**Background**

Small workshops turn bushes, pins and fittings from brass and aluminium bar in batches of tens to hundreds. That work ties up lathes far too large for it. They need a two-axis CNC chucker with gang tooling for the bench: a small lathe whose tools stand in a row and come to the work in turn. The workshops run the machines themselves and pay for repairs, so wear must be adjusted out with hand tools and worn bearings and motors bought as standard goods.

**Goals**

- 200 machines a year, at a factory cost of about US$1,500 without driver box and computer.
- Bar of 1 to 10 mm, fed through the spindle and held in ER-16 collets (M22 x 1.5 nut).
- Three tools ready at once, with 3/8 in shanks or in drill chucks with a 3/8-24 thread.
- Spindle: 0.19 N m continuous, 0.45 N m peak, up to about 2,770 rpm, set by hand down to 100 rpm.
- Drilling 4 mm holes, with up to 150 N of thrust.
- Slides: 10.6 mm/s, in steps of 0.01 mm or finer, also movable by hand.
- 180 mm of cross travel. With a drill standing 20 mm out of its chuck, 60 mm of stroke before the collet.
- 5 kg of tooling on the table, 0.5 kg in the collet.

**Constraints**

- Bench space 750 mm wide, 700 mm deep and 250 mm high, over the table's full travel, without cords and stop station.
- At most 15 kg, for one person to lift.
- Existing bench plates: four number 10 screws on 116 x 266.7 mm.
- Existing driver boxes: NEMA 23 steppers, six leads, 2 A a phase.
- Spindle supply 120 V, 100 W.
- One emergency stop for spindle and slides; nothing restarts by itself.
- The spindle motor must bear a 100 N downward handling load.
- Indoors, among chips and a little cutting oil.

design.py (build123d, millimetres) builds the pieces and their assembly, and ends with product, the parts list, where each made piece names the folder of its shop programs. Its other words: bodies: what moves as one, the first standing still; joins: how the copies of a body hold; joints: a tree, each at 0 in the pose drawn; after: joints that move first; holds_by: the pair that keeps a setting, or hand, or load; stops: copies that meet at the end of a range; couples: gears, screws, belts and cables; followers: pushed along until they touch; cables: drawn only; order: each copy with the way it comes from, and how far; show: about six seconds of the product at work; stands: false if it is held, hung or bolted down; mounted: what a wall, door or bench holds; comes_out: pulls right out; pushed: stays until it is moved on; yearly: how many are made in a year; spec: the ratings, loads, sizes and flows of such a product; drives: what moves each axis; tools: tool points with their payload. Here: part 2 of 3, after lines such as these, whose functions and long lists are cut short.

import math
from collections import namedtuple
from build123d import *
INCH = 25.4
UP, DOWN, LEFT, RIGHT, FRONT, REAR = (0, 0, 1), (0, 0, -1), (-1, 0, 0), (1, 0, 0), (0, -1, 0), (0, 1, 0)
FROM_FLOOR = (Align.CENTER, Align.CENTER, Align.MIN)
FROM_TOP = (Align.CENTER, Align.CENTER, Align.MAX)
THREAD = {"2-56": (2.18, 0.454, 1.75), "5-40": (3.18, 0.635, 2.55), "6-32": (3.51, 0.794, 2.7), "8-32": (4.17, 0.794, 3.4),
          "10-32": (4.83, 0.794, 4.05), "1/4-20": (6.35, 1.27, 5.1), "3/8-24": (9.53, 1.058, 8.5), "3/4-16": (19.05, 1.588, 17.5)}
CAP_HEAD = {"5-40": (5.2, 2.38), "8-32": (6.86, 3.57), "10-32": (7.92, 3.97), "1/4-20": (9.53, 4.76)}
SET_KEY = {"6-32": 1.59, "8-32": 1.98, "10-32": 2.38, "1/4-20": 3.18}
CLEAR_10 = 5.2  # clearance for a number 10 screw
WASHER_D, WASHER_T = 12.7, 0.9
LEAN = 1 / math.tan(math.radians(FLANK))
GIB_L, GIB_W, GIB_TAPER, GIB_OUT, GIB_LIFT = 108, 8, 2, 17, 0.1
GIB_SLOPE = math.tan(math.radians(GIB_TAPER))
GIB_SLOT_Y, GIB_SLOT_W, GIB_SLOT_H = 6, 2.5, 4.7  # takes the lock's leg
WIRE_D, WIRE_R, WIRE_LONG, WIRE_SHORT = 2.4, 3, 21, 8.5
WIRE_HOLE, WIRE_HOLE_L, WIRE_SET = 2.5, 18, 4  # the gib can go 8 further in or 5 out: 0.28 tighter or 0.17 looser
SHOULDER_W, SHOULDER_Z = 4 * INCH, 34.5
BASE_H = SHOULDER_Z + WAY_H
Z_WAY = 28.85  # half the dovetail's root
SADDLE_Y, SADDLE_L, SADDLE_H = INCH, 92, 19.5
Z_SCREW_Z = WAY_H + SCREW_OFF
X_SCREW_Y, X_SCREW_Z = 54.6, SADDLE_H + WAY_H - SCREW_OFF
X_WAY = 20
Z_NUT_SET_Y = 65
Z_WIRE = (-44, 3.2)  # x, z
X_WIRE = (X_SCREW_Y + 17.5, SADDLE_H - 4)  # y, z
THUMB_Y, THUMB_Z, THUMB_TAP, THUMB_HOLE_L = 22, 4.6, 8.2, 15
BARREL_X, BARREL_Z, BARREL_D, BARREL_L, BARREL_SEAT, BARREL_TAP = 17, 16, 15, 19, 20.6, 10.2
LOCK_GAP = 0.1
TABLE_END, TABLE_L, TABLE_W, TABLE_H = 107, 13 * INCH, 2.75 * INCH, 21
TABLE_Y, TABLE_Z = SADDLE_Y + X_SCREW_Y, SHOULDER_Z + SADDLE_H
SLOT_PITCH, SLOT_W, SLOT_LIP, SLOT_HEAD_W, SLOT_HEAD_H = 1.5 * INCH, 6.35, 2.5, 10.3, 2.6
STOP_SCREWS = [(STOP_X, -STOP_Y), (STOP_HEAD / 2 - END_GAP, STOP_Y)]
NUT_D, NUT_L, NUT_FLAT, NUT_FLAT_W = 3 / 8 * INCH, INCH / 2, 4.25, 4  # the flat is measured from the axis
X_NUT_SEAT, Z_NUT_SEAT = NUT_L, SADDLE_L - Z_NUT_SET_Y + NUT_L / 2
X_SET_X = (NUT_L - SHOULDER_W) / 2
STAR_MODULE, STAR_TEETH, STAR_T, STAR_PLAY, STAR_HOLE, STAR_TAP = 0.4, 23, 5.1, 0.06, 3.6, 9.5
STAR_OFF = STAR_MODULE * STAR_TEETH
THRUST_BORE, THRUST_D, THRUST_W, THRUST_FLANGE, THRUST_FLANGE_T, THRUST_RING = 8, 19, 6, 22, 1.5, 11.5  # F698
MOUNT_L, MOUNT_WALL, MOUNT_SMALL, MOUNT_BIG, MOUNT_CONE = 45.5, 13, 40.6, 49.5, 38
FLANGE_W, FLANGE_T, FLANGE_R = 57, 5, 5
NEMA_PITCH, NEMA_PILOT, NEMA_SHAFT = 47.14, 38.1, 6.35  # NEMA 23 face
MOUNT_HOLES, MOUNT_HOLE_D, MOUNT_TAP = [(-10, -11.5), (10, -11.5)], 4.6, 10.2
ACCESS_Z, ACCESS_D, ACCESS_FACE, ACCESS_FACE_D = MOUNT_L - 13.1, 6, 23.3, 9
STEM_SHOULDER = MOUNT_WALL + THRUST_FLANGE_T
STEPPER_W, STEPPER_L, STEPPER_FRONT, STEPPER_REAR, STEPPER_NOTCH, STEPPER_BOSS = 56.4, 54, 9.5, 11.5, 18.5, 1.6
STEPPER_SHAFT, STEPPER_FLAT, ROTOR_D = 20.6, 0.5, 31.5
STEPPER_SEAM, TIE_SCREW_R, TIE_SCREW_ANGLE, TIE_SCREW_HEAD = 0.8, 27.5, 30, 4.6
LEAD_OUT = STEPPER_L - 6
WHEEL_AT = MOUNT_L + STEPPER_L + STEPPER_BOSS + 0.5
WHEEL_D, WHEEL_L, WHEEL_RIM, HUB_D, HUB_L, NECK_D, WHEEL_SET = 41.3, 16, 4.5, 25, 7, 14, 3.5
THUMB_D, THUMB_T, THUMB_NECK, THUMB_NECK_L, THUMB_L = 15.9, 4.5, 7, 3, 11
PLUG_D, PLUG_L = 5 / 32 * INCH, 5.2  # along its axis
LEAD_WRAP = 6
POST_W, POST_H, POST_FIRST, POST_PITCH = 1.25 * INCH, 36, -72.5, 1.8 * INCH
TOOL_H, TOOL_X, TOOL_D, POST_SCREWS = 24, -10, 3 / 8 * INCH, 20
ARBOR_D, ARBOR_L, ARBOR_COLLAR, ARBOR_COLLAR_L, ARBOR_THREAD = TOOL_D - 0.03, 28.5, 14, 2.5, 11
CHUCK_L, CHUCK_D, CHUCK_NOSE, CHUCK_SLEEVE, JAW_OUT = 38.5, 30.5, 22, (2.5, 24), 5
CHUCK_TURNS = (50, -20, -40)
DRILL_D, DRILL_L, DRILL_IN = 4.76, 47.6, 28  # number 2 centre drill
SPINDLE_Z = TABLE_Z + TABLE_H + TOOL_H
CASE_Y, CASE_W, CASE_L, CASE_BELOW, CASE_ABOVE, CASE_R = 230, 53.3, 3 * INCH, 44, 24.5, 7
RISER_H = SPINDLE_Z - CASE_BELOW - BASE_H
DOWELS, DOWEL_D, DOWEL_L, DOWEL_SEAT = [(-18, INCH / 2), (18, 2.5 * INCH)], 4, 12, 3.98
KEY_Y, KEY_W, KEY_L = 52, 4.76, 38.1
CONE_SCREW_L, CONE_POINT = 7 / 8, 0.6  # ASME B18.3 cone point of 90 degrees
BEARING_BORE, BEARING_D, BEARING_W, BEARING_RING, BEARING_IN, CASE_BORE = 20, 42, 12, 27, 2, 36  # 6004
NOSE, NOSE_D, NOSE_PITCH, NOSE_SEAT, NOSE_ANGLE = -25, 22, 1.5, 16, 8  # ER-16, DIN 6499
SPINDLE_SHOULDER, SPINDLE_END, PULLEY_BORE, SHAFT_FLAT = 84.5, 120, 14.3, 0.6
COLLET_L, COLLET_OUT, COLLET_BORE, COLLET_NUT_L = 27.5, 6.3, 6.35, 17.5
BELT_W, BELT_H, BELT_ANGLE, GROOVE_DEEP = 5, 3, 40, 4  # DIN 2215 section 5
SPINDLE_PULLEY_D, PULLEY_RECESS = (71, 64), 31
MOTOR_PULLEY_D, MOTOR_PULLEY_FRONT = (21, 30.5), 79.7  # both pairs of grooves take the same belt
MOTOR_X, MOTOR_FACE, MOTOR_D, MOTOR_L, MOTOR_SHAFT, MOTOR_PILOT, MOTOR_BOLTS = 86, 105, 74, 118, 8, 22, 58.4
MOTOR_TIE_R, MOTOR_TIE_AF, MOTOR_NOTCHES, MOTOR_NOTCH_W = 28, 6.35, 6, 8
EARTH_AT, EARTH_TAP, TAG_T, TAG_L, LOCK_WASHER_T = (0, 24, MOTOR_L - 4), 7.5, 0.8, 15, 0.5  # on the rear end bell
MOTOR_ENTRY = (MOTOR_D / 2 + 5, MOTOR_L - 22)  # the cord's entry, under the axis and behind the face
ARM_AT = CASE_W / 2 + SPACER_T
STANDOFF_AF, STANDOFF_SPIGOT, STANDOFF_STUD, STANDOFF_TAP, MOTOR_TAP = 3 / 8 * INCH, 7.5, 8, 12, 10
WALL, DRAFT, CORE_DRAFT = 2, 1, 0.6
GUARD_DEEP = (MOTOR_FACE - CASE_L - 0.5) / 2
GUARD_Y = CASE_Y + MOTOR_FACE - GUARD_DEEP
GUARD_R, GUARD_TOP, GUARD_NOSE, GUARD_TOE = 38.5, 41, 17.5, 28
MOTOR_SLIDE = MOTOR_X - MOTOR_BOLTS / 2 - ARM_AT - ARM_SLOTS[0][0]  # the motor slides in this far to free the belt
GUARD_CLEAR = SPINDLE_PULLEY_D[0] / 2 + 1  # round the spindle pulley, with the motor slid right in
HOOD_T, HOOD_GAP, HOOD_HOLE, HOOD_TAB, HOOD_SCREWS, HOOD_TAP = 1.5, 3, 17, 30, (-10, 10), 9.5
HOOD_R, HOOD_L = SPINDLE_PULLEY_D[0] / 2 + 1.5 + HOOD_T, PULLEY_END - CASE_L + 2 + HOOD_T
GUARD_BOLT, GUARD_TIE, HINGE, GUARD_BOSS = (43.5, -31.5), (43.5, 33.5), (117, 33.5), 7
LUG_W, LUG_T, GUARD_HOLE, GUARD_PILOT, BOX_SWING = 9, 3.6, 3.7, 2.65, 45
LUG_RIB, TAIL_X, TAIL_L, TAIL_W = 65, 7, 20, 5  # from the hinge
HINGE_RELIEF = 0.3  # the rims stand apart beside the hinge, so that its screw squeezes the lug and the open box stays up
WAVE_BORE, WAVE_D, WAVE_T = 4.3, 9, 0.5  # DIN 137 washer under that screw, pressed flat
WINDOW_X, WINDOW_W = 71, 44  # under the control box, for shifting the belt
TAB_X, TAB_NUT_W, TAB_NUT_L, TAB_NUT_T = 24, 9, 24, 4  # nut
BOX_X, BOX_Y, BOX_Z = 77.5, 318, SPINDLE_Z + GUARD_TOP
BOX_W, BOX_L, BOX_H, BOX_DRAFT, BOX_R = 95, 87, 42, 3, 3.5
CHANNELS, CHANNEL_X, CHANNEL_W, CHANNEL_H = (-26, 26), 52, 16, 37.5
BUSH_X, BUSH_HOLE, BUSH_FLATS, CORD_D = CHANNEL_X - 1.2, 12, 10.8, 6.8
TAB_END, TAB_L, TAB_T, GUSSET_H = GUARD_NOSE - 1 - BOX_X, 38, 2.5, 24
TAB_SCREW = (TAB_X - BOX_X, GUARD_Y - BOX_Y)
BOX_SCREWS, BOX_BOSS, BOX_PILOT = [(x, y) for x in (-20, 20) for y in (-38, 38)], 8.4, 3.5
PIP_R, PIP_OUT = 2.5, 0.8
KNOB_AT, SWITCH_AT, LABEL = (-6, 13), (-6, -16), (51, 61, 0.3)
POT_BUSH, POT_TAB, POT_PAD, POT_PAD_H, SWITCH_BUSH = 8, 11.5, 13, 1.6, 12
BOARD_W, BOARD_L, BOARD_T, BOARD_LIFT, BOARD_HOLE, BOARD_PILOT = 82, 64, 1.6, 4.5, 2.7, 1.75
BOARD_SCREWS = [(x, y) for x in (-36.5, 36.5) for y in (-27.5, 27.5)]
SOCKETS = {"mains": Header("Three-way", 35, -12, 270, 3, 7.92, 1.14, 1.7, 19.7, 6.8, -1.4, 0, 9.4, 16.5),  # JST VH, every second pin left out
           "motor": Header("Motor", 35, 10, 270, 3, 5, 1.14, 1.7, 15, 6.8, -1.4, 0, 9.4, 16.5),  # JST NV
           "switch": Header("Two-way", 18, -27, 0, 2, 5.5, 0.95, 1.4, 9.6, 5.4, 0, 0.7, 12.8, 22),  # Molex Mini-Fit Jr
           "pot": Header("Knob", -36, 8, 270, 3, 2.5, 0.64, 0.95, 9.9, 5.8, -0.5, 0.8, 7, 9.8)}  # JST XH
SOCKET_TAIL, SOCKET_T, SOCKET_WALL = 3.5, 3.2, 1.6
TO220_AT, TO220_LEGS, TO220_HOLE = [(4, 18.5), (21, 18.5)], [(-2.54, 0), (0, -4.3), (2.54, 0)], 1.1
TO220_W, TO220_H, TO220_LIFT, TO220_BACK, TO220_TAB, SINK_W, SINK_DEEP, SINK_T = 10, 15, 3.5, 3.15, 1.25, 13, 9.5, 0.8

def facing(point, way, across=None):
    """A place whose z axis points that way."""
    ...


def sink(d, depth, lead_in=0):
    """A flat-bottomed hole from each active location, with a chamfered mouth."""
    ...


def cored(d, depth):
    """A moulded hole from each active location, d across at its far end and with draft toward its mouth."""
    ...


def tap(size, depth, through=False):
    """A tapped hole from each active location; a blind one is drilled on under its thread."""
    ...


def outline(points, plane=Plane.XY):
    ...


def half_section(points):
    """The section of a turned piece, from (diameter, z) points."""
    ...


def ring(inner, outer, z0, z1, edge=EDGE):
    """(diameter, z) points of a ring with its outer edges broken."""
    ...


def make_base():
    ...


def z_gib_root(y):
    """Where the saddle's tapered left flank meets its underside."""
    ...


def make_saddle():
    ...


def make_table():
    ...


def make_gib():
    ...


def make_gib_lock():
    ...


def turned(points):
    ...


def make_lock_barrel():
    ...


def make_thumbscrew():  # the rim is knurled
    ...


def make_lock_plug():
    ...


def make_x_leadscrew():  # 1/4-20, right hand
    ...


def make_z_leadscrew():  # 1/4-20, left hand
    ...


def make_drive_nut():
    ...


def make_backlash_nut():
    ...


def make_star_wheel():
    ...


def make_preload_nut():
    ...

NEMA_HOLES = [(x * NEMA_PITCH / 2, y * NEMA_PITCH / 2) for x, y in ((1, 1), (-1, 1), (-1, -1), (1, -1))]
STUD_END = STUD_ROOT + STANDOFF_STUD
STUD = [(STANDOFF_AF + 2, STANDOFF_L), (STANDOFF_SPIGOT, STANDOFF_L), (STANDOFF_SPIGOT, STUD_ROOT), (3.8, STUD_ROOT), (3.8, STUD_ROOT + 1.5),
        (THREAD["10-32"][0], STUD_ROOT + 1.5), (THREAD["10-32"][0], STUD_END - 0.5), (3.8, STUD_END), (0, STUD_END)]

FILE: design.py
def make_standoff():
    with BuildPart() as standoff:
        with BuildSketch():
            RegularPolygon(STANDOFF_AF / 2, 6, major_radius=False)
        extrude(amount=STUD_END)
        revolve(half_section([(0, 0), (STANDOFF_AF + 2, 0)] + STUD), Axis.Z, mode=Mode.INTERSECT)
        with Locations(facing((0, 0, 0), DOWN)):
            tap("10-32", STANDOFF_TAP)
    return standoff.part


SLOPE = math.tan(math.radians(DRAFT))
STANDOFFS = [(MOTOR_X - MOTOR_BOLTS / 2, 0), (MOTOR_X + MOTOR_BOLTS / 2, 0)]


def guard_outline(inset):
    """The guard at its parting; an inset one runs out toward the spindle, where the belt passes."""
    r, top, nose, toe = GUARD_R - inset, GUARD_TOP - inset, GUARD_NOSE - 4 * inset, GUARD_TOE - 4 * inset
    with BuildSketch(mode=Mode.PRIVATE) as guard:
        with BuildLine():
            Line((MOTOR_X + r, 0), (MOTOR_X + r, HINGE[1]))
            RadiusArc((MOTOR_X + r, HINGE[1]), (HINGE[0], top), HINGE[1] - top)  # the control box swings round this corner
            Polyline((HINGE[0], top), (nose, top), (nose, 0), (toe, 0), (toe, -r), (MOTOR_X, -r))
            RadiusArc((MOTOR_X, -r), (MOTOR_X + r, 0), -r)
        make_face()
    return guard.sketch


def guard_body():
    """The outside of the front half, which lies toward -y of the parting."""
    with BuildPart() as body:
        extrude(Plane.XZ * guard_outline(0), amount=GUARD_DEEP, taper=DRAFT)
        fillet(body.edges().group_by(Axis.Y)[0].filter_by(lambda e: e.center().X > GUARD_CLEAR), 1)
        with Locations(facing((MOTOR_SLIDE, 0, 0), FRONT, LEFT)):
            Cone(GUARD_CLEAR, GUARD_CLEAR + GUARD_DEEP * SLOPE, GUARD_DEEP, align=FROM_FLOOR, mode=Mode.SUBTRACT)
    return body.part


GUARD_ROOM = GUARD_DEEP - WALL
TAB_NUT_TOP = GUARD_TOP - WALL - GUARD_ROOM * SLOPE
HINGE_CHEEK = LUG_T / 2 - (GUARD_TOP - HINGE[1] - GUARD_BOSS / 2) * SLOPE  # the hinge's bosses bear on the lug
TAIL_TOUCH = Vector(-TAIL_X - GUARD_BOSS / 2 - 0.1, 0, 3 - TAIL_L).rotate(Axis.Y, BOX_SWING)
GUARD_STOP = (round(HINGE[0] + TAIL_TOUCH.X, 2), round(HINGE[1] + TAIL_TOUCH.Z, 2))  # the lug's tail meets this boss when the box is open


def guard_shell():
    """What both halves have alike: walls, bosses, the tab nut's pocket, and the notches and the window in the top."""
    with BuildPart() as shell:
        add(guard_body())
        extrude(Plane.XZ * guard_outline(WALL), amount=GUARD_ROOM, taper=DRAFT, mode=Mode.SUBTRACT)
        with BuildSketch(Plane.XZ):  # the lug's slot
            with Locations((WINDOW_X, GUARD_TOP)):
                Rectangle(LUG_RIB, 2 * WALL, align=(Align.MIN, Align.MAX))
            with Locations(HINGE):
                Rectangle(2 * LUG_W, LUG_W)
        extrude(amount=LUG_T / 2 + 0.2, mode=Mode.SUBTRACT)
        with Locations((HINGE[0], 0, 0)):
            Box(LUG_W, HINGE_RELIEF, HINGE[1], align=(Align.MIN, Align.MAX, Align.MIN), mode=Mode.SUBTRACT)
        for (x, z), short in ((GUARD_BOLT, 0), (GUARD_TIE, 0), (GUARD_STOP, 0), (HINGE, HINGE_CHEEK)):
            with Locations(facing((x, -short, z), FRONT)):
                Cone(GUARD_BOSS / 2, GUARD_BOSS / 2 + GUARD_ROOM * SLOPE, GUARD_ROOM - short, align=FROM_FLOOR)
        with BuildSketch(Plane.XZ.offset(GUARD_ROOM)):
            with Locations((TAB_X, TAB_NUT_TOP + 0.5)):
                Rectangle(TAB_NUT_W + 2.8, TAB_NUT_T + 1.9, align=(Align.CENTER, Align.MAX))
                Rectangle(TAB_NUT_W + 0.4, TAB_NUT_T + 0.7, align=(Align.CENTER, Align.MAX), mode=Mode.SUBTRACT)
            with Locations((TAB_X + 0.6, TAB_NUT_TOP - TAB_NUT_T)):  # its ledge ends short of the pulley
                Rectangle(TAB_NUT_W, TAB_NUT_T, align=(Align.MAX, Align.MAX), mode=Mode.SUBTRACT)
        extrude(amount=-2.8)
        add(guard_body(), mode=Mode.INTERSECT)
        with Locations((TAB_X, 0, GUARD_TOP)):
            sink(CLEAR_10, 2 * WALL)
        with BuildSketch(Plane.XY.offset(GUARD_TOP)):
            with Locations((WINDOW_X, 0)):
                Trapezoid(WINDOW_W, GUARD_ROOM - 1.5, 80, align=(Align.CENTER, Align.MIN), rotation=180)
        extrude(amount=-2 * WALL, mode=Mode.SUBTRACT)
    return shell.part


def make_front_guard():
    with BuildPart() as guard:
        add(guard_shell())
        with Locations(*[facing((x, 0, z), REAR) for x, z in (GUARD_TIE, HINGE)]):
            cored(GUARD_PILOT, GUARD_ROOM)
        with Locations(*[facing((x, 0, z), REAR) for x, z in (GUARD_BOLT, GUARD_STOP)]):
            cored(GUARD_HOLE, GUARD_DEEP)
        with Locations(*[facing((x, 0, z), REAR) for x, z in STANDOFFS]):
            sink(STANDOFF_AF + 2, GUARD_DEEP)
    return guard.part


def make_rear_guard():
    with BuildPart() as guard:
        add(mirror(guard_shell(), Plane.XZ, mode=Mode.PRIVATE))
        with Locations(*[facing((x, 0, z), FRONT) for x, z in (GUARD_BOLT, GUARD_TIE, HINGE)]):
            cored(GUARD_HOLE, GUARD_DEEP)
        with Locations(facing((GUARD_STOP[0], 0, GUARD_STOP[1]), FRONT)):
            cored(GUARD_PILOT, GUARD_ROOM)
        with Locations(*[facing((x, 0, z), FRONT) for x, z in STANDOFFS]):
            sink(STANDOFF_SPIGOT + 0.3, GUARD_DEEP)
        with Locations(facing((MOTOR_X, 0, 0), FRONT)):
            sink(MOTOR_PILOT + 0.3, GUARD_DEEP)
    return guard.part


def hood_outline(inset):
    """The hood seen along the spindle; an inset one runs out toward the guard, where the belt passes."""
    r, nose, toe = HOOD_R - inset, GUARD_NOSE - HOOD_GAP + inset, GUARD_TOE - HOOD_GAP + inset
    with BuildSketch(mode=Mode.PRIVATE) as hood:
        with BuildLine():
            Polyline((0, -r), (toe, -r), (toe, 0), (nose, 0), (nose, r), (0, r))
            ThreePointArc((0, r), (-r, 0), (0, -r))
        make_face()
    return hood.sketch


HOOD_HOLES = [(x, HOOD_T, -CASE_BELOW - RISER_H / 2) for x in HOOD_SCREWS]


def make_hood():
    """From the headstock's rear face, on the spindle's axis."""
    with BuildPart() as hood:
        extrude(Plane.XZ * hood_outline(0), amount=HOOD_L, dir=REAR)
        extrude(Plane.XZ * hood_outline(HOOD_T), amount=HOOD_L - HOOD_T, dir=REAR, mode=Mode.SUBTRACT)
        with BuildSketch(Plane.XZ.offset(HOOD_T - HOOD_L)):  # the rear wall reaches into the guard's hollow
            with Locations((MOTOR_SLIDE, 0)):
                Circle(GUARD_CLEAR - HOOD_GAP)
        extrude(amount=-HOOD_T)
        with BuildSketch(Plane.XZ):  # the tab on the riser
            Rectangle(HOOD_TAB, CASE_BELOW + RISER_H - 1, align=(Align.CENTER, Align.MAX))
            add(hood_outline(HOOD_T), mode=Mode.SUBTRACT)
        extrude(amount=-HOOD_T)
        with Locations(*[facing(point, REAR) for point in HOOD_HOLES]):
            sink(MOUNT_HOLE_D, HOOD_T)
        with Locations(facing((0, HOOD_L, 0), REAR)):
            sink(HOOD_HOLE, HOOD_T)
    return hood.part


def make_tab_nut():
    with BuildPart() as nut:
        Box(TAB_NUT_W, TAB_NUT_L, TAB_NUT_T, align=FROM_TOP)
        tap("10-32", TAB_NUT_T, through=True)
    return nut.part


def box_outline(inset):
    with BuildSketch(mode=Mode.PRIVATE) as box:
        RectangleRounded(BOX_W - 2 * inset, BOX_L - 2 * inset, BOX_R - inset / 2)
    return box.sketch


def channel_outline(inset):
    with BuildSketch(mode=Mode.PRIVATE) as channels:
        with Locations(*[(CHANNEL_X - CHANNEL_W / 2, y) for y in CHANNELS]):
            SlotCenterToCenter(CHANNEL_W, CHANNEL_W - 2 * inset)
    return channels.sketch


def tab_outline():
    with BuildSketch(mode=Mode.PRIVATE) as tab:
        with Locations((TAB_END, 0)):
            RectangleRounded(BOX_W / 4, TAB_L, 1, align=(Align.MIN, Align.CENTER))
    return tab.sketch


def housing_body():
    """The control housing's outside, from its rim up."""
    with BuildPart() as body:
        extrude(box_outline(0), amount=BOX_H, taper=BOX_DRAFT)
        fillet(body.edges().group_by(Axis.Z)[-1], 1)
        with BuildPart() as channels:  # the cords rise in these
            extrude(channel_outline(0), amount=CHANNEL_H, taper=DRAFT)
            fillet(channels.edges().group_by(Axis.Z)[-1], 2.5)
        extrude(tab_outline(), amount=TAB_T, taper=DRAFT)
        for y in (2 - TAB_L / 2, TAB_L / 2 - 2):
            foot = [(TAB_END + 2, TAB_T), (2 - BOX_W / 2, TAB_T), (2 - BOX_W / 2, GUSSET_H)]
            loft([outline([(x, z) for x, z in foot], Plane((0, y + side * 0.9, 0), RIGHT, (0, -1, side * -SLOPE))) for side in (-1, 1)])
        with Locations(*[(x, PIP_R - PIP_OUT - BOX_L / 2) for x, y in BOX_SCREWS if y < 0]):  # a pip on the rim at each front screw
            Sphere(PIP_R, arc_size1=0, align=FROM_FLOOR)
        with Locations((0, 0, BOX_H)):  # seat of the label
            Box(*LABEL, align=FROM_TOP, mode=Mode.SUBTRACT)
    return body.part


def make_control_housing():
    room, outside = BOX_H - WALL, housing_body()
    with BuildPart() as housing:
        add(outside)
        extrude(box_outline(WALL), amount=room, taper=BOX_DRAFT, mode=Mode.SUBTRACT)
        extrude(channel_outline(WALL), amount=CHANNEL_H - WALL, taper=DRAFT, mode=Mode.SUBTRACT)
        with BuildPart():  # screw bosses
            with BuildSketch(Plane.XY.offset(room)):
                with Locations(*[(x, y + math.copysign(BOX_BOSS / 2, y)) for x, y in BOX_SCREWS]):
                    SlotCenterToCenter(BOX_BOSS, BOX_BOSS + room * SLOPE, rotation=90)
            extrude(amount=-room, taper=DRAFT / 2)
            extrude(box_outline(WALL / 2), amount=room, taper=BOX_DRAFT, mode=Mode.INTERSECT)
        with Locations(*BOX_SCREWS):
            Cone(BOX_PILOT / 2, (BOX_PILOT - room * SLOPE) / 2, room - 2, align=FROM_FLOOR, mode=Mode.SUBTRACT)
        with BuildSketch(Plane.XY.offset(room)):  # the potentiometer's seat, and two ribs beside its tab
            with Locations(KNOB_AT):
                Circle(POT_PAD / 2)
                with Locations((-1.8, POT_TAB), (1.8, POT_TAB)):
                    Rectangle(1.2, 5)
        extrude(amount=-POT_PAD_H)
        for (x, y), d in ((KNOB_AT, POT_BUSH + 0.3), (SWITCH_AT, SWITCH_BUSH + 0.2)):
            with Locations((x, y, BOX_H)):
                sink(d, WALL + POT_PAD_H)
        with Locations((*TAB_SCREW, TAB_T)):
            sink(CLEAR_10, TAB_T)
    return housing.part


LUG_AT = (HINGE[0] - BOX_X, GUARD_Y - BOX_Y, HINGE[1] - GUARD_TOP)
LUG = [(LUG_W / 2 - LUG_AT[2] * SLOPE, -LUG_AT[2]), (LUG_W / 2, 0), (TAIL_W - TAIL_X, -TAIL_L), (-TAIL_X, -TAIL_L), (-TAIL_X - TAIL_L * SLOPE, -1), (-LUG_RIB, -LUG_AT[2])]


def floor_moulding():
    with BuildPart() as floor:
        with BuildSketch(Plane.XY.offset(WALL)):
            add([box_outline(0), channel_outline(0), tab_outline()])
        extrude(amount=-WALL)
        with BuildSketch(Plane.XY.offset(WALL)):  # lips that locate the housing
            with GridLocations(0, BOX_L - 2 * WALL - 1.8, 1, 2):
                Rectangle(20, 1.2)
            with GridLocations(BOX_W - 2 * WALL - 1.8, 0, 2, 1):
                Rectangle(1.2, 20)
        extrude(amount=1.5)
        with Locations(*[(x, y, WALL) for x, y in BOARD_SCREWS]):
            Cone(2.6, 2.5, BOARD_LIFT, align=FROM_FLOOR)
            with Locations((0, 0, BOARD_LIFT)):
                cored(BOARD_PILOT, BOARD_LIFT + 0.8)
        with BuildPart():  # the hinge's lug, with its tail and its rib
            with BuildSketch():
                with Locations(LUG_AT[:2]):
                    Rectangle(3 * LUG_RIB, LUG_T)
            extrude(amount=LUG_AT[2] - TAIL_L, taper=DRAFT)
            extrude(outline(LUG, Plane(LUG_AT, RIGHT, FRONT)), amount=LUG_T, both=True, mode=Mode.INTERSECT)
        with BuildSketch():
            with Locations(*[(BUSH_X, y) for y in CHANNELS]):
                Circle(BUSH_HOLE / 2)
            with BuildSketch(mode=Mode.INTERSECT), Locations(*[(BUSH_X, y) for y in CHANNELS]):
                Rectangle(2 * BUSH_HOLE, BUSH_FLATS)
            with Locations(*BOX_SCREWS):
                Circle(2.25)
            with Locations(TAB_SCREW):
                Circle(CLEAR_10 / 2)
        extrude(amount=WALL, mode=Mode.SUBTRACT)
    return floor.part


def make_control_floor():
    with BuildPart() as floor:
        add(floor_moulding())
        with Locations(facing(LUG_AT, REAR)):
            Cylinder(GUARD_HOLE / 2, 2 * LUG_T, mode=Mode.SUBTRACT)
    return floor.part


def pin_row(header):
    return [(k - (header.pins - 1) / 2) * header.pitch for k in range(header.pins)]


def socket_place(header):
    return Pos(header.x, header.y, BOARD_T) * Rot(0, 0, header.angle)


def make_speed_board():
    with BuildPart() as board:
        with BuildSketch():
            Rectangle(BOARD_W, BOARD_L)
            with Locations(*BOARD_SCREWS):
                Circle(BOARD_HOLE / 2, mode=Mode.SUBTRACT)
        extrude(amount=BOARD_T)
        for header in SOCKETS.values():
            with Locations(*[socket_place(header) * Pos(x, 0, 0) for x in pin_row(header)]):
                sink(header.hole, BOARD_T)
        with Locations(*[(x, y, BOARD_T) for x, y in TO220_AT]), Locations(*TO220_LEGS):
            sink(TO220_HOLE, BOARD_T)
    return board.part


# ---------------------------------------------------------------- bought fasteners and bearings

def key_socket(key, depth):
    with BuildSketch(mode=Mode.PRIVATE) as hexagon:
        RegularPolygon(key / 2, 6, major_radius=False)
    return extrude(hexagon.sketch, amount=-depth, mode=Mode.PRIVATE)


def screw(head, d, length, key, deep):
    """head: (diameter, z) points from the bearing face up."""
    with BuildPart() as piece:
        revolve(half_section([(0, -length), (0.78 * d, -length), (d, 0.11 * d - length), (d, 0), *head, (0, head[-1][1])]), Axis.Z)
        add(Pos(0, 0, head[-1][1]) * key_socket(key, deep), mode=Mode.SUBTRACT)
    return piece.part


def make_cap_screw(size, inches):
    d, (head, key) = THREAD[size][0], CAP_HEAD[size]
    return screw([(head, 0), (head, 0.9 * d), (head - 0.2 * d, d)], d, inches * INCH, key, 0.55 * d)


def make_button_screw(size, inches):
    d = THREAD[size][0]
    return screw([(1.9 * d, 0), (1.9 * d, 0.1 * d), (1.6 * d, 0.35 * d), (0.85 * d, 0.53 * d)], d, inches * INCH, 0.57 * d, 0.35 * d)


def make_set_screw(size, inches, point=None):
    """From its tip at z = 0 up."""
    d, length = THREAD[size][0], inches * INCH
    tip = point or 0.65 * d
    with BuildPart() as piece:
        revolve(half_section([(0, 0), (tip, 0), (d, (d - tip) / 2), (d, length), (0, length)]), Axis.Z)
        add(Pos(0, 0, length) * key_socket(SET_KEY[size], 2), mode=Mode.SUBTRACT)
    return piece.part


def make_tapping_screw(d, length):
    with BuildPart() as piece:
        revolve(half_section([(0, -length), (0.2 * d, -length), (d, 0.8 * d - length), (d, 0), (1.9 * d, 0), (1.9 * d, 0.45 * d), (1.25 * d, 0.83 * d), (0, 0.83 * d)]), Axis.Z)
        with Locations((0, 0, 0.83 * d)), PolarLocations(0, 2, angular_range=180):
            Box(d, 0.22 * d, 0.45 * d, align=FROM_TOP, mode=Mode.SUBTRACT)
    return piece.part


def make_nut(d, flats, high):
    with BuildPart() as nut:
        with BuildSketch():
            RegularPolygon(flats / 2, 6, major_radius=False)
        extrude(amount=high)
        revolve(half_section(ring(d, 1.16 * flats, 0, high, 0.06 * flats)), Axis.Z, mode=Mode.INTERSECT)
    return nut.part


def make_washer(outer):
    return turned(ring(CLEAR_10, outer, 0, WASHER_T, 0.1))


def make_wave_washer():
    return turned(ring(WAVE_BORE, WAVE_D, 0, WAVE_T, 0.1))


def make_lock_washer():
    with BuildPart() as washer:
        with BuildSketch():
            Circle(4.2)
            Circle(2.2, mode=Mode.SUBTRACT)
            with PolarLocations(4.2, 8):
                Rectangle(2, 1, mode=Mode.SUBTRACT)
        extrude(amount=LOCK_WASHER_T)
    return washer.part


def make_dowel():
    return turned(ring(0, DOWEL_D, 0, DOWEL_L, 0.4))


def make_key():
    with BuildPart() as key:
        with BuildSketch():
            SlotOverall(KEY_L, KEY_W)
        extrude(amount=KEY_W / 2, both=True)
    return key.part


def make_thrust_inner():
    return turned(ring(THRUST_BORE, THRUST_RING, 0, THRUST_W, 0.1))


def make_thrust_outer():  # with its shields; the flange lies on z = 0
    inner, shield = THRUST_RING + 0.5, THRUST_D - 3
    return turned([(inner, 0.3), (shield, 0.3), (shield, 0), (THRUST_FLANGE, 0), (THRUST_FLANGE, THRUST_FLANGE_T), (THRUST_D, THRUST_FLANGE_T),
                   (THRUST_D, THRUST_W), (shield, THRUST_W), (shield, THRUST_W - 0.3), (inner, THRUST_W - 0.3)])


def make_spindle_inner():
    return turned(ring(BEARING_BORE, BEARING_RING, 0, BEARING_W, 0.1))


def make_spindle_outer():  # with its seals
    inner, seal = BEARING_RING + 0.6, BEARING_D - 7
    return turned([(inner, 0.3), (seal, 0.3), (seal, 0), *ring(seal, BEARING_D, 0, BEARING_W)[1:], (seal, BEARING_W - 0.3), (inner, BEARING_W - 0.3)])


def make_access_cap():
    return turned([(0, 1.8), (5, 1.5), (8.5, 0.6), (8.5, 0), (ACCESS_D - 0.1, 0), (ACCESS_D - 0.1, -4.6), (ACCESS_D + 0.6, -4.6), (ACCESS_D - 0.8, -6.4), (4.4, -6.4), (4.4, 0), (0, 0)])


# ---------------------------------------------------------------- bought motors

def stepper_outline():
    with BuildSketch(mode=Mode.PRIVATE) as body:
        Rectangle(STEPPER_W, STEPPER_W)
        with GridLocations(2 * STEPPER_NOTCH + 20, 2 * STEPPER_NOTCH + 20, 2, 2):
            RectangleRounded(20, 20, 3, mode=Mode.SUBTRACT)
        fillet([v for v in body.vertices() if max(abs(v.X), abs(v.Y)) > STEPPER_W / 2 - 0.1], 1)
    return body.sketch


STACK = (STEPPER_FRONT, STEPPER_L - STEPPER_REAR)
STEPPER_BOOT = (0, -STEPPER_W / 2 - LEAD_WRAP / 2 - 0.5, LEAD_OUT - 4)


def make_stepper_caps():
    with BuildPart() as caps:
        with BuildSketch():
            RectangleRounded(STEPPER_W, STEPPER_W, FLANGE_R)
            with Locations(*NEMA_HOLES):
                Circle(2.5, mode=Mode.SUBTRACT)
        extrude(amount=FLANGE_T)
        extrude(Plane.XY.offset(FLANGE_T) * stepper_outline(), amount=STEPPER_FRONT - FLANGE_T)
        extrude(Plane.XY.offset(STACK[1]) * stepper_outline(), amount=STEPPER_REAR)
        with Locations((0, 0, -STEPPER_BOSS), (0, 0, STEPPER_L)):
            Cylinder(NEMA_PILOT / 2, STEPPER_BOSS, align=FROM_FLOOR)
        with Locations((0, 0, STACK[0]), facing((0, 0, STACK[1]), DOWN)):  # room for the coils, and the bearing's seat
            sink(48, 4)
            sink(19, STEPPER_FRONT)
        with Locations((0, 0, STEPPER_L + STEPPER_BOSS)):
            sink(NEMA_SHAFT + 1, 2 * STEPPER_L)
        with Locations((0, 0, STEPPER_L)), PolarLocations(TIE_SCREW_R, 4, TIE_SCREW_ANGLE):  # sunk cross heads of the tie screws
            sink(TIE_SCREW_HEAD + 0.8, 2)
            with Locations((0, 0, -0.3)):
                Cone(TIE_SCREW_HEAD / 2, TIE_SCREW_HEAD / 2 - 0.3, 1.7, align=FROM_TOP)
            with PolarLocations(0, 2, angular_range=180):
                Box(2.8, 0.6, 1.5, align=FROM_TOP, mode=Mode.SUBTRACT)
        with Locations((0, -STEPPER_W / 2, LEAD_OUT)):  # the leads' boot
            Box(10, LEAD_WRAP + 2, 8, align=(Align.CENTER, Align.MAX, Align.CENTER))
    return caps.part


def make_stepper_stator():
    with BuildPart() as stator:
        with BuildSketch(Plane.XY.offset(STACK[0])):
            add(stepper_outline())
            with PolarLocations(STEPPER_W / 2, 4):  # the stack's seams
                Circle(STEPPER_SEAM / 2, mode=Mode.SUBTRACT)
            Circle(23.5, mode=Mode.SUBTRACT)
            Circle(ROTOR_D / 2 + 2)
            with PolarLocations(ROTOR_D / 2, 8):
                Rectangle(9, 5, align=(Align.MIN, Align.CENTER))
            with PolarLocations(ROTOR_D / 2 + 1, 8, 22.5):
                Rectangle(4, 2.5, mode=Mode.SUBTRACT)
            Circle(ROTOR_D / 2 + 0.1, mode=Mode.SUBTRACT)
        extrude(amount=STACK[1] - STACK[0])
    return stator.part


def make_stepper_coils():
    stack = STACK[1] - STACK[0]
    with BuildPart() as coils:
        with Locations((0, 0, sum(STACK) / 2)), PolarLocations(20.2, 8):
            Box(4.6, 11, stack + 6)
            Box(4.6, 5, stack, mode=Mode.SUBTRACT)
    return coils.part


def make_stepper_bearings():
    with BuildPart() as bearings:
        for z in (0, STACK[1] + STEPPER_FRONT - 6):
            revolve(half_section(ring(NEMA_SHAFT + 0.06, 19, z, z + 6)), Axis.Z)
    return bearings.part


def make_stepper_rotor():
    end, middle = WHEEL_AT + WHEEL_L - MOUNT_L, sum(STACK) / 2
    cups = [(NEMA_SHAFT, STACK[0]), (ROTOR_D, STACK[0]), (ROTOR_D, middle - 1), (ROTOR_D - 3, middle - 1), (ROTOR_D - 3, middle + 1), (ROTOR_D, middle + 1), (ROTOR_D, STACK[1]), (NEMA_SHAFT, STACK[1])]
    shaft = ring(0, NEMA_SHAFT, -STEPPER_SHAFT, end)
    with BuildPart() as rotor:
        revolve(half_section(shaft[:3] + cups + shaft[3:]), Axis.Z)
        for z, length in ((-STEPPER_SHAFT, 15), (WHEEL_AT - MOUNT_L, 2 * WHEEL_SET)):
            with Locations((STEPPER_FLAT - NEMA_SHAFT / 2, 0, z)):
                Box(2, NEMA_SHAFT, length, align=(Align.MAX, Align.CENTER, Align.MIN), mode=Mode.SUBTRACT)
    return rotor.part


TIE_HOLE = NEMA_PITCH / math.sqrt(2)
TIE_CABLE = TIE_HOLE + 8.3


def make_cable_tie():
    """Drawn along the flange's diagonal, through the fourth hole and round the lead."""
    side = [(TIE_HOLE + 1.2, FLANGE_T + 0.05), (TIE_CABLE - 1.5, FLANGE_T + 0.05), (TIE_CABLE + LEAD_WRAP / 2 + 0.1, 1.8)]
    loop = side + [(u, -z) for u, z in reversed(side)]
    with BuildPart() as tie:
        with BuildSketch(Plane.XZ):
            add(offset(outline(loop), 1, mode=Mode.PRIVATE))
            with Locations((TIE_CABLE + 6, 0)):
                Rectangle(4.5, 4.5)
            add(outline(loop), mode=Mode.SUBTRACT)
        extrude(amount=1.25, both=True)
    return tie.part


def make_motor_frame():
    d, length = MOTOR_D, MOTOR_L
    outside = [(MOTOR_SHAFT + 0.06, -WALL), (MOTOR_PILOT, -WALL), (MOTOR_PILOT, 0), (d - 2, 0), (d - 1, 0.5), (d - 1, 8), (d, 8), (d, length - 12), (d - 1, length - 12), (d - 1, length - 7),
               (d - 7, length - 4), (30, length - 4), (27, length), (0, length)]
    inside = [(0, length - 3), (MOTOR_SHAFT + 0.06, length - 3), (MOTOR_SHAFT + 0.06, length - 12), (d - 6, length - 12), (d - 6, 82), (49, 82), (49, 20), (d - 6, 20), (d - 6, 12), (MOTOR_SHAFT + 0.06, 12)]
    with BuildPart() as frame:  # shell, magnets and both end bells
        revolve(half_section(outside + inside), Axis.Z)
        with Locations((0, MOTOR_ENTRY[0] - 1, MOTOR_ENTRY[1])):
            Box(14, 14, 14, align=FROM_FLOOR)
        with Locations((0, 0, length - 12)), PolarLocations(d / 2, MOTOR_NOTCHES):  # notches in the rear end bell
            Box(4, MOTOR_NOTCH_W, 12, align=FROM_FLOOR, mode=Mode.SUBTRACT)
        with BuildSketch(Plane.XY.offset(length - 4)):  # heads of the tie bolts
            with PolarLocations(MOTOR_TIE_R, 2, 30):
                RegularPolygon(MOTOR_TIE_AF / 2, 6, major_radius=False)
        extrude(amount=3)
        with Locations(*[facing((x - MOTOR_X, 0, 0), DOWN) for x, _ in STANDOFFS]):
            sink(THREAD["10-32"][0], MOTOR_TAP)
        with Locations(EARTH_AT):
            sink(THREAD["8-32"][0], EARTH_TAP)
    return frame.part


def make_earth_tag():
    with BuildPart() as tag:
        with BuildSketch():
            Circle(4)
            Rectangle(3.4, TAG_L, align=(Align.CENTER, Align.MIN))
            Circle(2.2, mode=Mode.SUBTRACT)
        extrude(amount=TAG_T)
        with Locations(facing((0, TAG_L, 1.8), FRONT)):
            Cylinder(1.7, 6, align=FROM_FLOOR)
    return tag.part


def make_motor_armature():
    front, shaft = MOTOR_PULLEY_FRONT - MOTOR_FACE, MOTOR_SHAFT
    with BuildPart() as armature:  # stack, windings and commutator
        revolve(half_section([(0, front), (shaft - 1, front), (shaft, front + 0.5), (shaft, 13), (36, 13), (42, 23), (48, 23), (48, 79), (42, 79), (36, 89), (22, 89), (22, 103),
                              (shaft, 103), (shaft, MOTOR_L - 4), (0, MOTOR_L - 4)]), Axis.Z)
        with Locations((SHAFT_FLAT - shaft / 2, 0, front)):
            Box(2, shaft, 18, align=(Align.MAX, Align.CENTER, Align.MIN), mode=Mode.SUBTRACT)
    return armature.part


def make_belt():
    r1, r2 = SPINDLE_PULLEY_D[1] / 2, MOTOR_PULLEY_D[1] / 2
    a = math.asin((r1 - r2) / MOTOR_X)
    top1, top2 = (r1 * math.sin(a), r1 * math.cos(a)), (MOTOR_X + r2 * math.sin(a), r2 * math.cos(a))
    low = BELT_W / 2 - BELT_H * math.tan(math.radians(BELT_ANGLE / 2))
    with BuildPart() as belt:
        with BuildLine() as back:
            Line(top1, top2)
            ThreePointArc(top2, (MOTOR_X + r2, 0), (top2[0], -top2[1]))
            Line((top2[0], -top2[1]), (top1[0], -top1[1]))
            ThreePointArc((top1[0], -top1[1]), (-r1, 0), top1)
        section = Plane((*top1, 0), (math.sin(a), math.cos(a), 0), (math.cos(a), -math.sin(a), 0))
        sweep(outline([(0, -BELT_W / 2), (0, BELT_W / 2), (-BELT_H, low), (-BELT_H, -low)], section), path=back.wire())
    return belt.part


# ---------------------------------------------------------------- bought tooling

COLLET_CONE = [(17, -3.3), (13.5, -COLLET_OUT)]


def make_collet():
    tail = COLLET_L - COLLET_OUT
    with BuildPart() as collet:
        revolve(half_section([(COLLET_BORE, tail), (NOSE_SEAT - 2 * tail * math.tan(math.radians(NOSE_ANGLE)), tail), (NOSE_SEAT, 0), (13.8, 0), (13.8, -2.3), (17, -2.3),
                              *COLLET_CONE, (COLLET_BORE, -COLLET_OUT)]), Axis.Z)
        for z, angle in ((-COLLET_OUT - 3, 0), (3 - COLLET_OUT, 30)):
            with Locations((0, 0, z)), PolarLocations(0, 3, angle, 180):
                Box(20, 0.4, COLLET_L, align=FROM_FLOOR, mode=Mode.SUBTRACT)
    return collet.part


def make_collet_nut():
    front, rear = -COLLET_OUT - 0.2, COLLET_NUT_L - COLLET_OUT - 0.2
    with BuildPart() as nut:
        with BuildSketch(Plane.XY.offset(front)):
            RegularPolygon(12.5, 6, major_radius=False, rotation=20)
        extrude(amount=COLLET_NUT_L - 5)
        with Locations((0, 0, rear)):
            Cylinder(14, 5, align=FROM_TOP)
        revolve(half_section([(13.5, front), (20.5, front), (22, front + 1), (22.5, front + 4), (28, front + 6), (28, rear - 0.5), (27, rear), (NOSE_D, rear), (NOSE_D, -3.3), *COLLET_CONE]),
                Axis.Z, mode=Mode.INTERSECT)
    return nut.part


def make_chuck_body():
    thread = THREAD["3/8-24"][0]
    with BuildPart() as chuck:
        revolve(half_section([(0, ARBOR_THREAD + 1), (thread, ARBOR_THREAD + 1), (thread, 0), (CHUCK_NOSE - 1, 0), (CHUCK_NOSE, 0.5), (CHUCK_NOSE, CHUCK_L - 2), (CHUCK_NOSE - 4, CHUCK_L),
                              (7, CHUCK_L), (7, ARBOR_THREAD + 3), (0, ARBOR_THREAD + 3)]), Axis.Z)
        jaw = [(DRILL_D / 2, CHUCK_L - 12), (6.5, CHUCK_L - 12), (6.5, CHUCK_L), (DRILL_D / 2 + 1.2, CHUCK_L + JAW_OUT), (DRILL_D / 2, CHUCK_L + JAW_OUT)]
        for angle in (60, 180, 300):
            extrude(outline(jaw, Plane.XZ.rotated((0, 0, angle))), amount=1.5, both=True)
        with Locations(*[Rot(0, 0, angle) * facing((0, -CHUCK_NOSE / 2, CHUCK_SLEEVE[1] + 7), FRONT) for angle in (0, 120, 240)]):  # for the key
            sink(4, 4)
    return chuck.part

def make_chuck_sleeve():
    back, front = CHUCK_SLEEVE
    with BuildPart() as sleeve:
        revolve(half_section([(CHUCK_NOSE, back), (CHUCK_D - 2, back), (CHUCK_D, back + 1), (CHUCK_D, front - 5), (CHUCK_D - 2, front - 4), (CHUCK_D - 2, front - 1), (CHUCK_NOSE, front)]), Axis.Z)
        with Locations((0, 0, front)), PolarLocations(CHUCK_NOSE / 2 + 1.6, 30):  # teeth for the key
            Box(2.2, 1.2, 2.5, align=FROM_TOP, mode=Mode.SUBTRACT)
    return sleeve.part


def make_centre_drill():
    point = [(0, 0), (2, 0.6), (2, 2.6), (DRILL_D, 5)]
    with BuildPart() as drill:
        revolve(half_section(point + [(d, DRILL_L - z) for d, z in reversed(point)]), Axis.Z)
        with Locations((0, 0, DRILL_L)), PolarLocations(0, 2), Locations((0.3, 0.3, 0)):  # flutes
            Box(3, 3, 10, align=(Align.MIN, Align.MIN, Align.MAX), mode=Mode.SUBTRACT)
    return drill.part


# ---------------------------------------------------------------- bought electrics

PANEL = WALL - LABEL[2]
POT_SHAFT, POT_END, POT_LUGS, KNOB_D, KNOB_H, KNOB_LIFT, KNOB_SET = 6, 17, (-7.5, 0, 7.5), 18, 17, POT_PAD_H + 3, 9
SWITCH_PIVOT, SWITCH_TILT, SWITCH_TABS = 4.5, 12, (-9.5, 0)


def make_pot_body():
    with BuildPart() as pot:
        revolve(half_section([(0, -10), (23, -10), (24, -9.5), (24, 0), (POT_BUSH, 0), (POT_BUSH, 7), (POT_SHAFT + 0.1, 7), (POT_SHAFT + 0.1, -1.5), (0, -1.5)]), Axis.Z)
        with Locations((-10, 0, -2.6)):
            Box(14, 21.5, 1.4)
        with Locations(*[(-16, y, -3.55) for y in POT_LUGS]):
            Box(12, 2.2, 0.5)
        with Locations((0, POT_TAB - 0.2, 0)):
            Box(2, 0.9, 1.5, align=FROM_FLOOR)
    return pot.part


def make_pot_shaft():
    with BuildPart() as shaft:
        revolve(half_section(ring(0, POT_SHAFT, -1.4, POT_END)), Axis.Z)
        with Locations((-1.5, 0, POT_END)):
            Box(3, POT_SHAFT, 9, align=(Align.MAX, Align.CENTER, Align.MAX), mode=Mode.SUBTRACT)
    return shaft.part


def make_knob():
    with BuildPart() as knob:
        revolve(half_section([(14, 0), (KNOB_D + 1, 0), (KNOB_D - 0.5, KNOB_H - 1), (KNOB_D - 2, KNOB_H), (14, KNOB_H), (14, KNOB_H - 0.4), (0, KNOB_H - 0.4),
                              (0, POT_END - KNOB_LIFT + 0.5), (POT_SHAFT, POT_END - KNOB_LIFT + 0.5), (POT_SHAFT, 4.5), (14, 4.5)]), Axis.Z)
        with Locations((0, 0, 3)), PolarLocations(KNOB_D / 2 + 2.2, 8, 22.5):  # flutes
            Cylinder(3, KNOB_H, align=FROM_FLOOR, mode=Mode.SUBTRACT)
        with Locations(facing((-KNOB_D, 0, KNOB_SET), LEFT)):
            sink(THREAD["6-32"][0], KNOB_D)
    return knob.part


def make_switch_body():
    with BuildPart() as switch:
        Box(29, 19, 20, align=FROM_TOP)
        revolve(half_section([(0, 0), (SWITCH_BUSH, 0), (SWITCH_BUSH, 7.3), (SWITCH_BUSH - 1.4, 8), (7.1, 8), (7.1, 0.5), (0, 0.5)]), Axis.Z)
        with Locations(*[(x, 0, -20) for x in SWITCH_TABS]):
            Box(0.8, 6.3, 8, align=FROM_TOP)
    return switch.part


def make_switch_lever():
    with BuildPart() as lever:
        Sphere(3.5)
        Cone(1.6, 2.4, 16, align=FROM_FLOOR)
        with Locations((0, 0, 16)):
            Sphere(2.5)
    return lever.part


def make_strain_relief():
    with BuildPart() as bush:
        revolve(half_section([(CORD_D, 6.4), (13.4, 6.4), (15, 5.6), (15, 0), (BUSH_HOLE - 0.2, 0), (BUSH_HOLE - 0.2, -WALL - 0.1), (BUSH_HOLE + 1, -WALL - 0.1), (BUSH_HOLE - 1.8, -9.6), (CORD_D, -9.6)]), Axis.Z)
        for z, flats, align in ((0, BUSH_FLATS - 0.2, Align.MAX), (0, BUSH_FLATS + 2.4, Align.MIN)):
            with GridLocations(0, flats + 4, 1, 2):
                Box(20, 4, 10, align=(Align.CENTER, Align.CENTER, align), mode=Mode.SUBTRACT)
    return bush.part


def make_to220():
    from_back, bend = (Align.CENTER, Align.MAX, Align.MIN), TO220_LIFT - 1
    with BuildPart() as case:
        with Locations((0, TO220_BACK, TO220_LIFT)):
            Box(TO220_W, TO220_TAB, TO220_H, align=from_back)
            Box(TO220_W, 4.4, 9, align=from_back)
        with Locations(*[(x, 0, bend) for x, _ in TO220_LEGS]):
            Box(0.9, 0.5, TO220_LIFT - bend, align=FROM_FLOOR)
        with Locations((0, 0, bend - 0.5)):
            Box(0.9, -TO220_LEGS[1][1], 0.5, align=from_back)
        with Locations(*[(x, y, bend) for x, y in TO220_LEGS]):
            Box(0.9, 0.5, bend + SOCKET_TAIL, align=FROM_TOP)
    return case.part


def make_heat_sink():
    with BuildPart() as channel:
        with BuildSketch():
            Rectangle(SINK_W, SINK_DEEP, align=(Align.CENTER, Align.MIN))
            with Locations((0, SINK_T)):
                Rectangle(SINK_W - 2 * SINK_T, SINK_DEEP, align=(Align.CENTER, Align.MIN), mode=Mode.SUBTRACT)
        extrude(amount=TO220_H)
        with BuildSketch(Plane.XY.offset(TO220_H)):  # the clips reach round the tab and press on it
            Rectangle(TO220_W + 2 * SINK_T + 0.2, TO220_TAB + SINK_T, align=(Align.CENTER, Align.MAX))
            Rectangle(TO220_W + 0.2, TO220_TAB - 0.05, align=(Align.CENTER, Align.MAX), mode=Mode.SUBTRACT)
            Rectangle(TO220_W / 2, TO220_TAB + SINK_T, align=(Align.CENTER, Align.MAX), mode=Mode.SUBTRACT)
        extrude(amount=-5)
    return channel.part


def make_socket(header):
    with BuildPart() as socket:
        with Locations((0, header.off, 0)):
            Box(header.length, header.width, header.high if header.shroud else SOCKET_T, align=FROM_FLOOR)
        if header.shroud:
            with Locations((0, header.off, SOCKET_T)):
                Box(header.length - 2 * header.shroud, header.width - 2 * header.shroud, header.high, align=FROM_FLOOR, mode=Mode.SUBTRACT)
        else:
            with Locations((0, header.off + (header.width + SOCKET_WALL) / 2, 0)):  # the wall that keys and latches the plug faces the board's edge
                Box(header.length - 2, SOCKET_WALL, header.high, align=FROM_FLOOR)
        with Locations(*[(x, 0, -SOCKET_TAIL) for x in pin_row(header)]):
            Box(header.pin, header.pin, SOCKET_TAIL + header.high, align=FROM_FLOOR)
    return socket.part


def make_board_plug(header):
    inset = 2 * header.shroud + 0.2
    with BuildPart() as plug:
        with Locations((0, header.off, SOCKET_T)):
            Box(header.length - inset, header.width - inset, header.plug_top - SOCKET_T, align=FROM_FLOOR)
        with Locations(*[(x, 0, SOCKET_T) for x in pin_row(header)]):
            Box(header.pin - 0.04, header.pin - 0.04, header.high - SOCKET_T + 0.3, align=FROM_FLOOR, mode=Mode.SUBTRACT)
    return plug.part


DIN_D, DIN_L, MAINS_PLUG, M12_D, M12_L = 16, 46, (26, 27, 46), 20, 55
STOP_W, STOP_L, STOP_H, STOP_ENTRY, GLAND_L, BUTTON_X = 130, 75, 70, 13.5, 18, 28


def make_din_plug():  # its cord leaves at z = 0
    with BuildPart() as plug:
        revolve(half_section([(0, 0), (8, 0), (10, 12), (DIN_D, 16), (DIN_D, DIN_L - 10), (13.2, DIN_L - 10), (13.2, DIN_L), (12.2, DIN_L), (12.2, DIN_L - 9), (0, DIN_L - 9)]), Axis.Z)
        with Locations((0, 0, DIN_L - 9)), PolarLocations(3.5, 5, 0, 180, endpoint=True):
            Cylinder(0.7, 8, align=FROM_FLOOR)
    return plug.part


def make_stop_plug():  # M12, IEC 61076-2-101; its cord leaves at z = 0
    with BuildPart() as plug:
        revolve(half_section([(0, 0), (12, 0), (15, 10), (M12_D - 1, 12), (M12_D - 1, M12_L - 22), (M12_D, M12_L - 22), (M12_D, M12_L - 9), (12, M12_L - 9), (12, M12_L),
                              (8.3, M12_L), (8.3, M12_L - 8), (0, M12_L - 8)]), Axis.Z)
        with Locations((0, 0, M12_L - 8)), PolarLocations(2.5, 4, 45):
            Cylinder(0.5, 6, align=FROM_FLOOR)
    return plug.part


def make_mains_plug():  # NEMA 5-15P; its cord leaves at z = 0
    wide, deep, long = MAINS_PLUG
    with BuildPart() as plug:
        Cone(4.5, 6, 20, align=FROM_FLOOR)
        for z, size in ((20, (15, 13, 5)), (long - 5, (wide, deep, 8))):
            with BuildSketch(Plane.XY.offset(z)):
                RectangleRounded(*size)
        loft()
        extrude(plug.faces().sort_by(Axis.Z)[-1], amount=5)
        with Locations((-6.35, 5.2, long), (6.35, 5.2, long)):
            Box(1.5, 6.35, 17.5, align=FROM_FLOOR)
        with Locations((0, -6.7, long)):
            Cylinder(2.4, 20.6, align=FROM_FLOOR)
    return plug.part


def make_stop_box():
    with BuildPart() as box:
        with BuildSketch():
            RectangleRounded(STOP_W, STOP_L, 5)
        extrude(amount=STOP_H)
        fillet(box.edges().group_by(Axis.Z)[-1], 2)
        with Locations((-BUTTON_X, 0, STOP_H), (BUTTON_X, 0, STOP_H)):  # the buttons' collars
            Cylinder(14.75, 11, align=FROM_FLOOR)
            with Locations((0, 0, 11)):
                sink(18.3, 6)
        with Locations(*[facing((x * STOP_W / 2, y * STOP_L / 2, STOP_ENTRY), (x, y, 0)) for x, y in ((-1, 0), (1, 0), (0, -1))]):  # glands
            Cone(10, 8, GLAND_L, align=FROM_FLOOR)
    return box.part


def make_stop_head():
    return turned([(0, 10), (18, 10), (18, 20), (37, 20), (40, 22), (40, 30), (35, 36), (22, 39), (0, 39)])


def make_start_button():  # flush with its collar
    return turned(ring(0, 18, 8, 11))


# ---------------------------------------------------------------- where things stand

SADDLE = Pos(0, SADDLE_Y, SHOULDER_Z)
TABLE = Pos(TABLE_END, TABLE_Y, TABLE_Z)
Z_DRIVE = facing((0, 0, SHOULDER_Z + Z_SCREW_Z), FRONT, RIGHT)
X_DRIVE = facing((TABLE_END, TABLE_Y, SHOULDER_Z + X_SCREW_Z), RIGHT, FRONT)
DRIVES = (Z_DRIVE, X_DRIVE)
STEPPERS = (Z_DRIVE * Pos(0, 0, MOUNT_L), X_DRIVE * Pos(0, 0, MOUNT_L) * Rot(0, 0, 180))
STARS = (SADDLE * facing((0, 0, Z_SCREW_Z), FRONT, LEFT), SADDLE * facing((SHOULDER_W / 2, X_SCREW_Y, X_SCREW_Z), RIGHT, FRONT))
X_GIB_Y = X_SCREW_Y + X_WAY - GIB_W
GIBS = (SADDLE * Pos(-Z_WAY, -GIB_OUT, 0), SADDLE * Pos(-SHOULDER_W / 2 - GIB_OUT, X_GIB_Y, SADDLE_H) * Rot(0, 0, GIB_TAPER - 90))
GIB_LOCKS = (SADDLE * Pos(Z_WIRE[0], GIB_SLOT_Y - GIB_OUT, Z_WIRE[1]), SADDLE * facing((GIB_SLOT_Y - GIB_OUT - SHOULDER_W / 2 - (X_WIRE[0] - X_GIB_Y) * GIB_SLOPE, *X_WIRE), REAR, UP))
PLUG_TIP = -z_gib_root(THUMB_Y - PLUG_D / 2) - THUMB_Z * LEAN - LOCK_GAP
THUMB = SADDLE * facing((PLUG_TIP, THUMB_Y, THUMB_Z), LEFT, UP)
LOCK = SADDLE * facing((BARREL_X, X_SCREW_Y - TABLE_W / 2 - LOCK_GAP, BARREL_Z), FRONT)
POSTS = [Pos(POST_FIRST + k * POST_PITCH, TABLE_Y - SLOT_PITCH / 2, TABLE_Z + TABLE_H) for k in range(3)]
ARBORS = [post * facing((TOOL_X, POST_W / 2, TOOL_H), REAR, RIGHT) for post in POSTS]
CHUCKS = [arbor * Pos(0, 0, ARBOR_COLLAR_L) * Rot(0, 0, turn) for arbor, turn in zip(ARBORS, CHUCK_TURNS)]
CLAMP_SEAT = {-1: TOOL_H + ARBOR_D / 2 + 5 / 8 * INCH, 1: POST_H}  # the slot side holds no tool: its screws are run home
RISER = Pos(0, CASE_Y, BASE_H)
CASE = Pos(0, CASE_Y, SPINDLE_Z)
SPINDLE = facing((0, CASE_Y, SPINDLE_Z), REAR, RIGHT)
MOTOR_LINE = SPINDLE * Pos(MOTOR_X, 0, 0)
MOTOR = MOTOR_LINE * Pos(0, 0, MOTOR_FACE)
EARTH = MOTOR * Pos(EARTH_AT)
BRACKET = CASE * Pos(ARM_AT, CASE_L, 0)
GUARD = Pos(0, GUARD_Y, SPINDLE_Z)
HOOD = CASE * Pos(0, CASE_L, 0)
HINGE_SEAT = GUARD * facing((HINGE[0], GUARD_DEEP, HINGE[1]), REAR)
FLOOR = Pos(BOX_X, BOX_Y, BOX_Z)
BOARD = FLOOR * Pos(0, 0, WALL + BOARD_LIFT)
POT, SWITCH = FLOOR * Pos(*KNOB_AT, BOX_H - POT_PAD_H), FLOOR * Pos(*SWITCH_AT, BOX_H)
# On the bench, at the cords' ends
DIN_PLUGS = (facing((265, -42, DIN_D / 2), (1, -0.3, 0)), facing((400, 185, DIN_D / 2), LEFT))
STOP = Pos(435, 332, 0)
STOP_PLUG = STOP * facing((0, -75, M12_D / 2), FRONT)
MAINS = STOP * facing((115, 0, MAINS_PLUG[1] / 2), RIGHT, REAR)

CAP_SCREWS = {"Mount screw": ("8-32", 7 / 8), "Stepper screw": ("8-32", 3 / 8), "Draw screw": ("5-40", 7 / 8), "Stop screw": ("8-32", 1 / 4), "Lock screw": ("10-32", 9 / 8),
              "Post screw": ("10-32", 13 / 8), "Clamp screw": ("10-32", 5 / 8), "Riser bolt": ("1/4-20", 5 / 4), "Bracket screw": ("10-32", 7 / 8),
              "Motor screw": ("10-32", 3 / 4), "Tab screw": ("10-32", 1 / 2)}
BUTTON_SCREWS = {"Star screw": ("6-32", 1 / 2), "Cover screw": ("2-56", 3 / 16), "Guard bolt": ("6-32", 5 / 4), "Earth screw": ("8-32", 1 / 4),
                 "Hood screw": ("8-32", 3 / 8)}
SET_SCREWS = {"Nut set screw": ("8-32", 3 / 16), "Gib set screw": ("6-32", 3 / 16), "Shaft set screw": ("10-32", 3 / 16), "Pulley set screw": ("10-32", 5 / 16),
              "Wheel set screw": ("6-32", 5 / 16), "Preload set screw": ("6-32", 1 / 8), "Knob set screw": ("6-32", 1 / 4), "Cone screw": ("1/4-20", CONE_SCREW_L, CONE_POINT)}
TAPPING_SCREWS = {"Guard screw": (3.5, 25), "Floor screw": (4.2, 13), "Board screw": (2.2, 6.5)}

if __name__ == "__main__":
    fastener = {name: make(*size) for table, make in ((CAP_SCREWS, make_cap_screw), (BUTTON_SCREWS, make_button_screw), (SET_SCREWS, make_set_screw),
                                                      (TAPPING_SCREWS, make_tapping_screw)) for name, size in table.items()}

    def copies(piece, places):
        return [place * piece for place in places]

    def each(frames, *spots):
        return [frame * spot for frame in frames for spot in spots]

    def on_flat(shaft, flat, z):
        return facing((flat - shaft / 2, 0, z), LEFT)

    thrust_seats = each(DRIVES, Pos(), facing((0, 0, STEM_SHOULDER), DOWN))
    spindle_seats = each([SPINDLE], Pos(0, 0, BEARING_IN), Pos(0, 0, CASE_L - BEARING_W))
    wheels = each(DRIVES, Pos(0, 0, WHEEL_AT))
    guard_screws = [*[GUARD * facing((x, side * GUARD_DEEP, z), (0, side, 0)) for (x, z), side in ((GUARD_TIE, 1), (GUARD_STOP, -1))], HINGE_SEAT * Pos(0, 0, WAVE_T)]
    sockets, plugs = ({name: BOARD * socket_place(header) * make(header) for name, header in SOCKETS.items()} for make in (make_socket, make_board_plug))
    drive_nut, backlash_nut, preload_nut = make_drive_nut(), make_backlash_nut(), make_preload_nut()

    assembly = Compound(children=[
        make_base(),  # Base-1
        SADDLE * make_saddle(),  # Saddle-1
        TABLE * make_table(),  # Table-1
        *copies(make_gib(), GIBS),  # Gib
        *copies(make_gib_lock(), GIB_LOCKS),  # Gib lock
        SADDLE * facing((Z_WIRE[0] - WIRE_D / 2, WIRE_SET, Z_WIRE[1]), LEFT) * fastener["Gib set screw"],  # Gib set screw-1
        SADDLE * facing((WIRE_SET - SHOULDER_W / 2, X_WIRE[0] + WIRE_D / 2, X_WIRE[1]), REAR) * fastener["Gib set screw"],  # Gib set screw-2
        SADDLE * facing((0, SADDLE_L - Z_NUT_SEAT, Z_SCREW_Z), REAR, UP) * drive_nut,  # Z nut-1
        SADDLE * facing((X_NUT_SEAT - SHOULDER_W / 2, X_SCREW_Y, X_SCREW_Z), LEFT, DOWN) * drive_nut,  # X nut-1
        SADDLE * Pos(0, Z_NUT_SET_Y, Z_SCREW_Z + NUT_FLAT) * fastener["Nut set screw"],  # Nut set screw-1
        SADDLE * facing((X_SET_X, X_SCREW_Y, X_SCREW_Z - NUT_FLAT), DOWN) * fastener["Nut set screw"],  # Nut set screw-2
        STARS[0] * backlash_nut,  # Z backlash nut-1
        STARS[1] * backlash_nut,  # X backlash nut-1
        *copies(make_star_wheel(), each(STARS, Pos(STAR_OFF, 0, 0))),  # Star wheel
        *copies(fastener["Star screw"], each(STARS, Pos(STAR_OFF, 0, STAR_T))),  # Star screw
        THUMB * Pos(0, 0, PLUG_L + THUMB_L) * make_thumbscrew(),  # Thumbscrew-1
        THUMB * make_lock_plug(),  # Lock plug-1
        LOCK * make_lock_barrel(),  # Lock barrel-1
        LOCK * Pos(0, 0, BARREL_L) * fastener["Lock screw"],  # Lock screw-1
        *copies(fastener["Stop screw"], [TABLE * facing((x, y, 0), DOWN) for x, y in STOP_SCREWS]),  # Stop screw

        Z_DRIVE * make_z_leadscrew(),  # Z leadscrew-1
        X_DRIVE * make_x_leadscrew(),  # X leadscrew-1
        Z_DRIVE * preload_nut,  # Z preload nut-1
        X_DRIVE * preload_nut,  # X preload nut-1
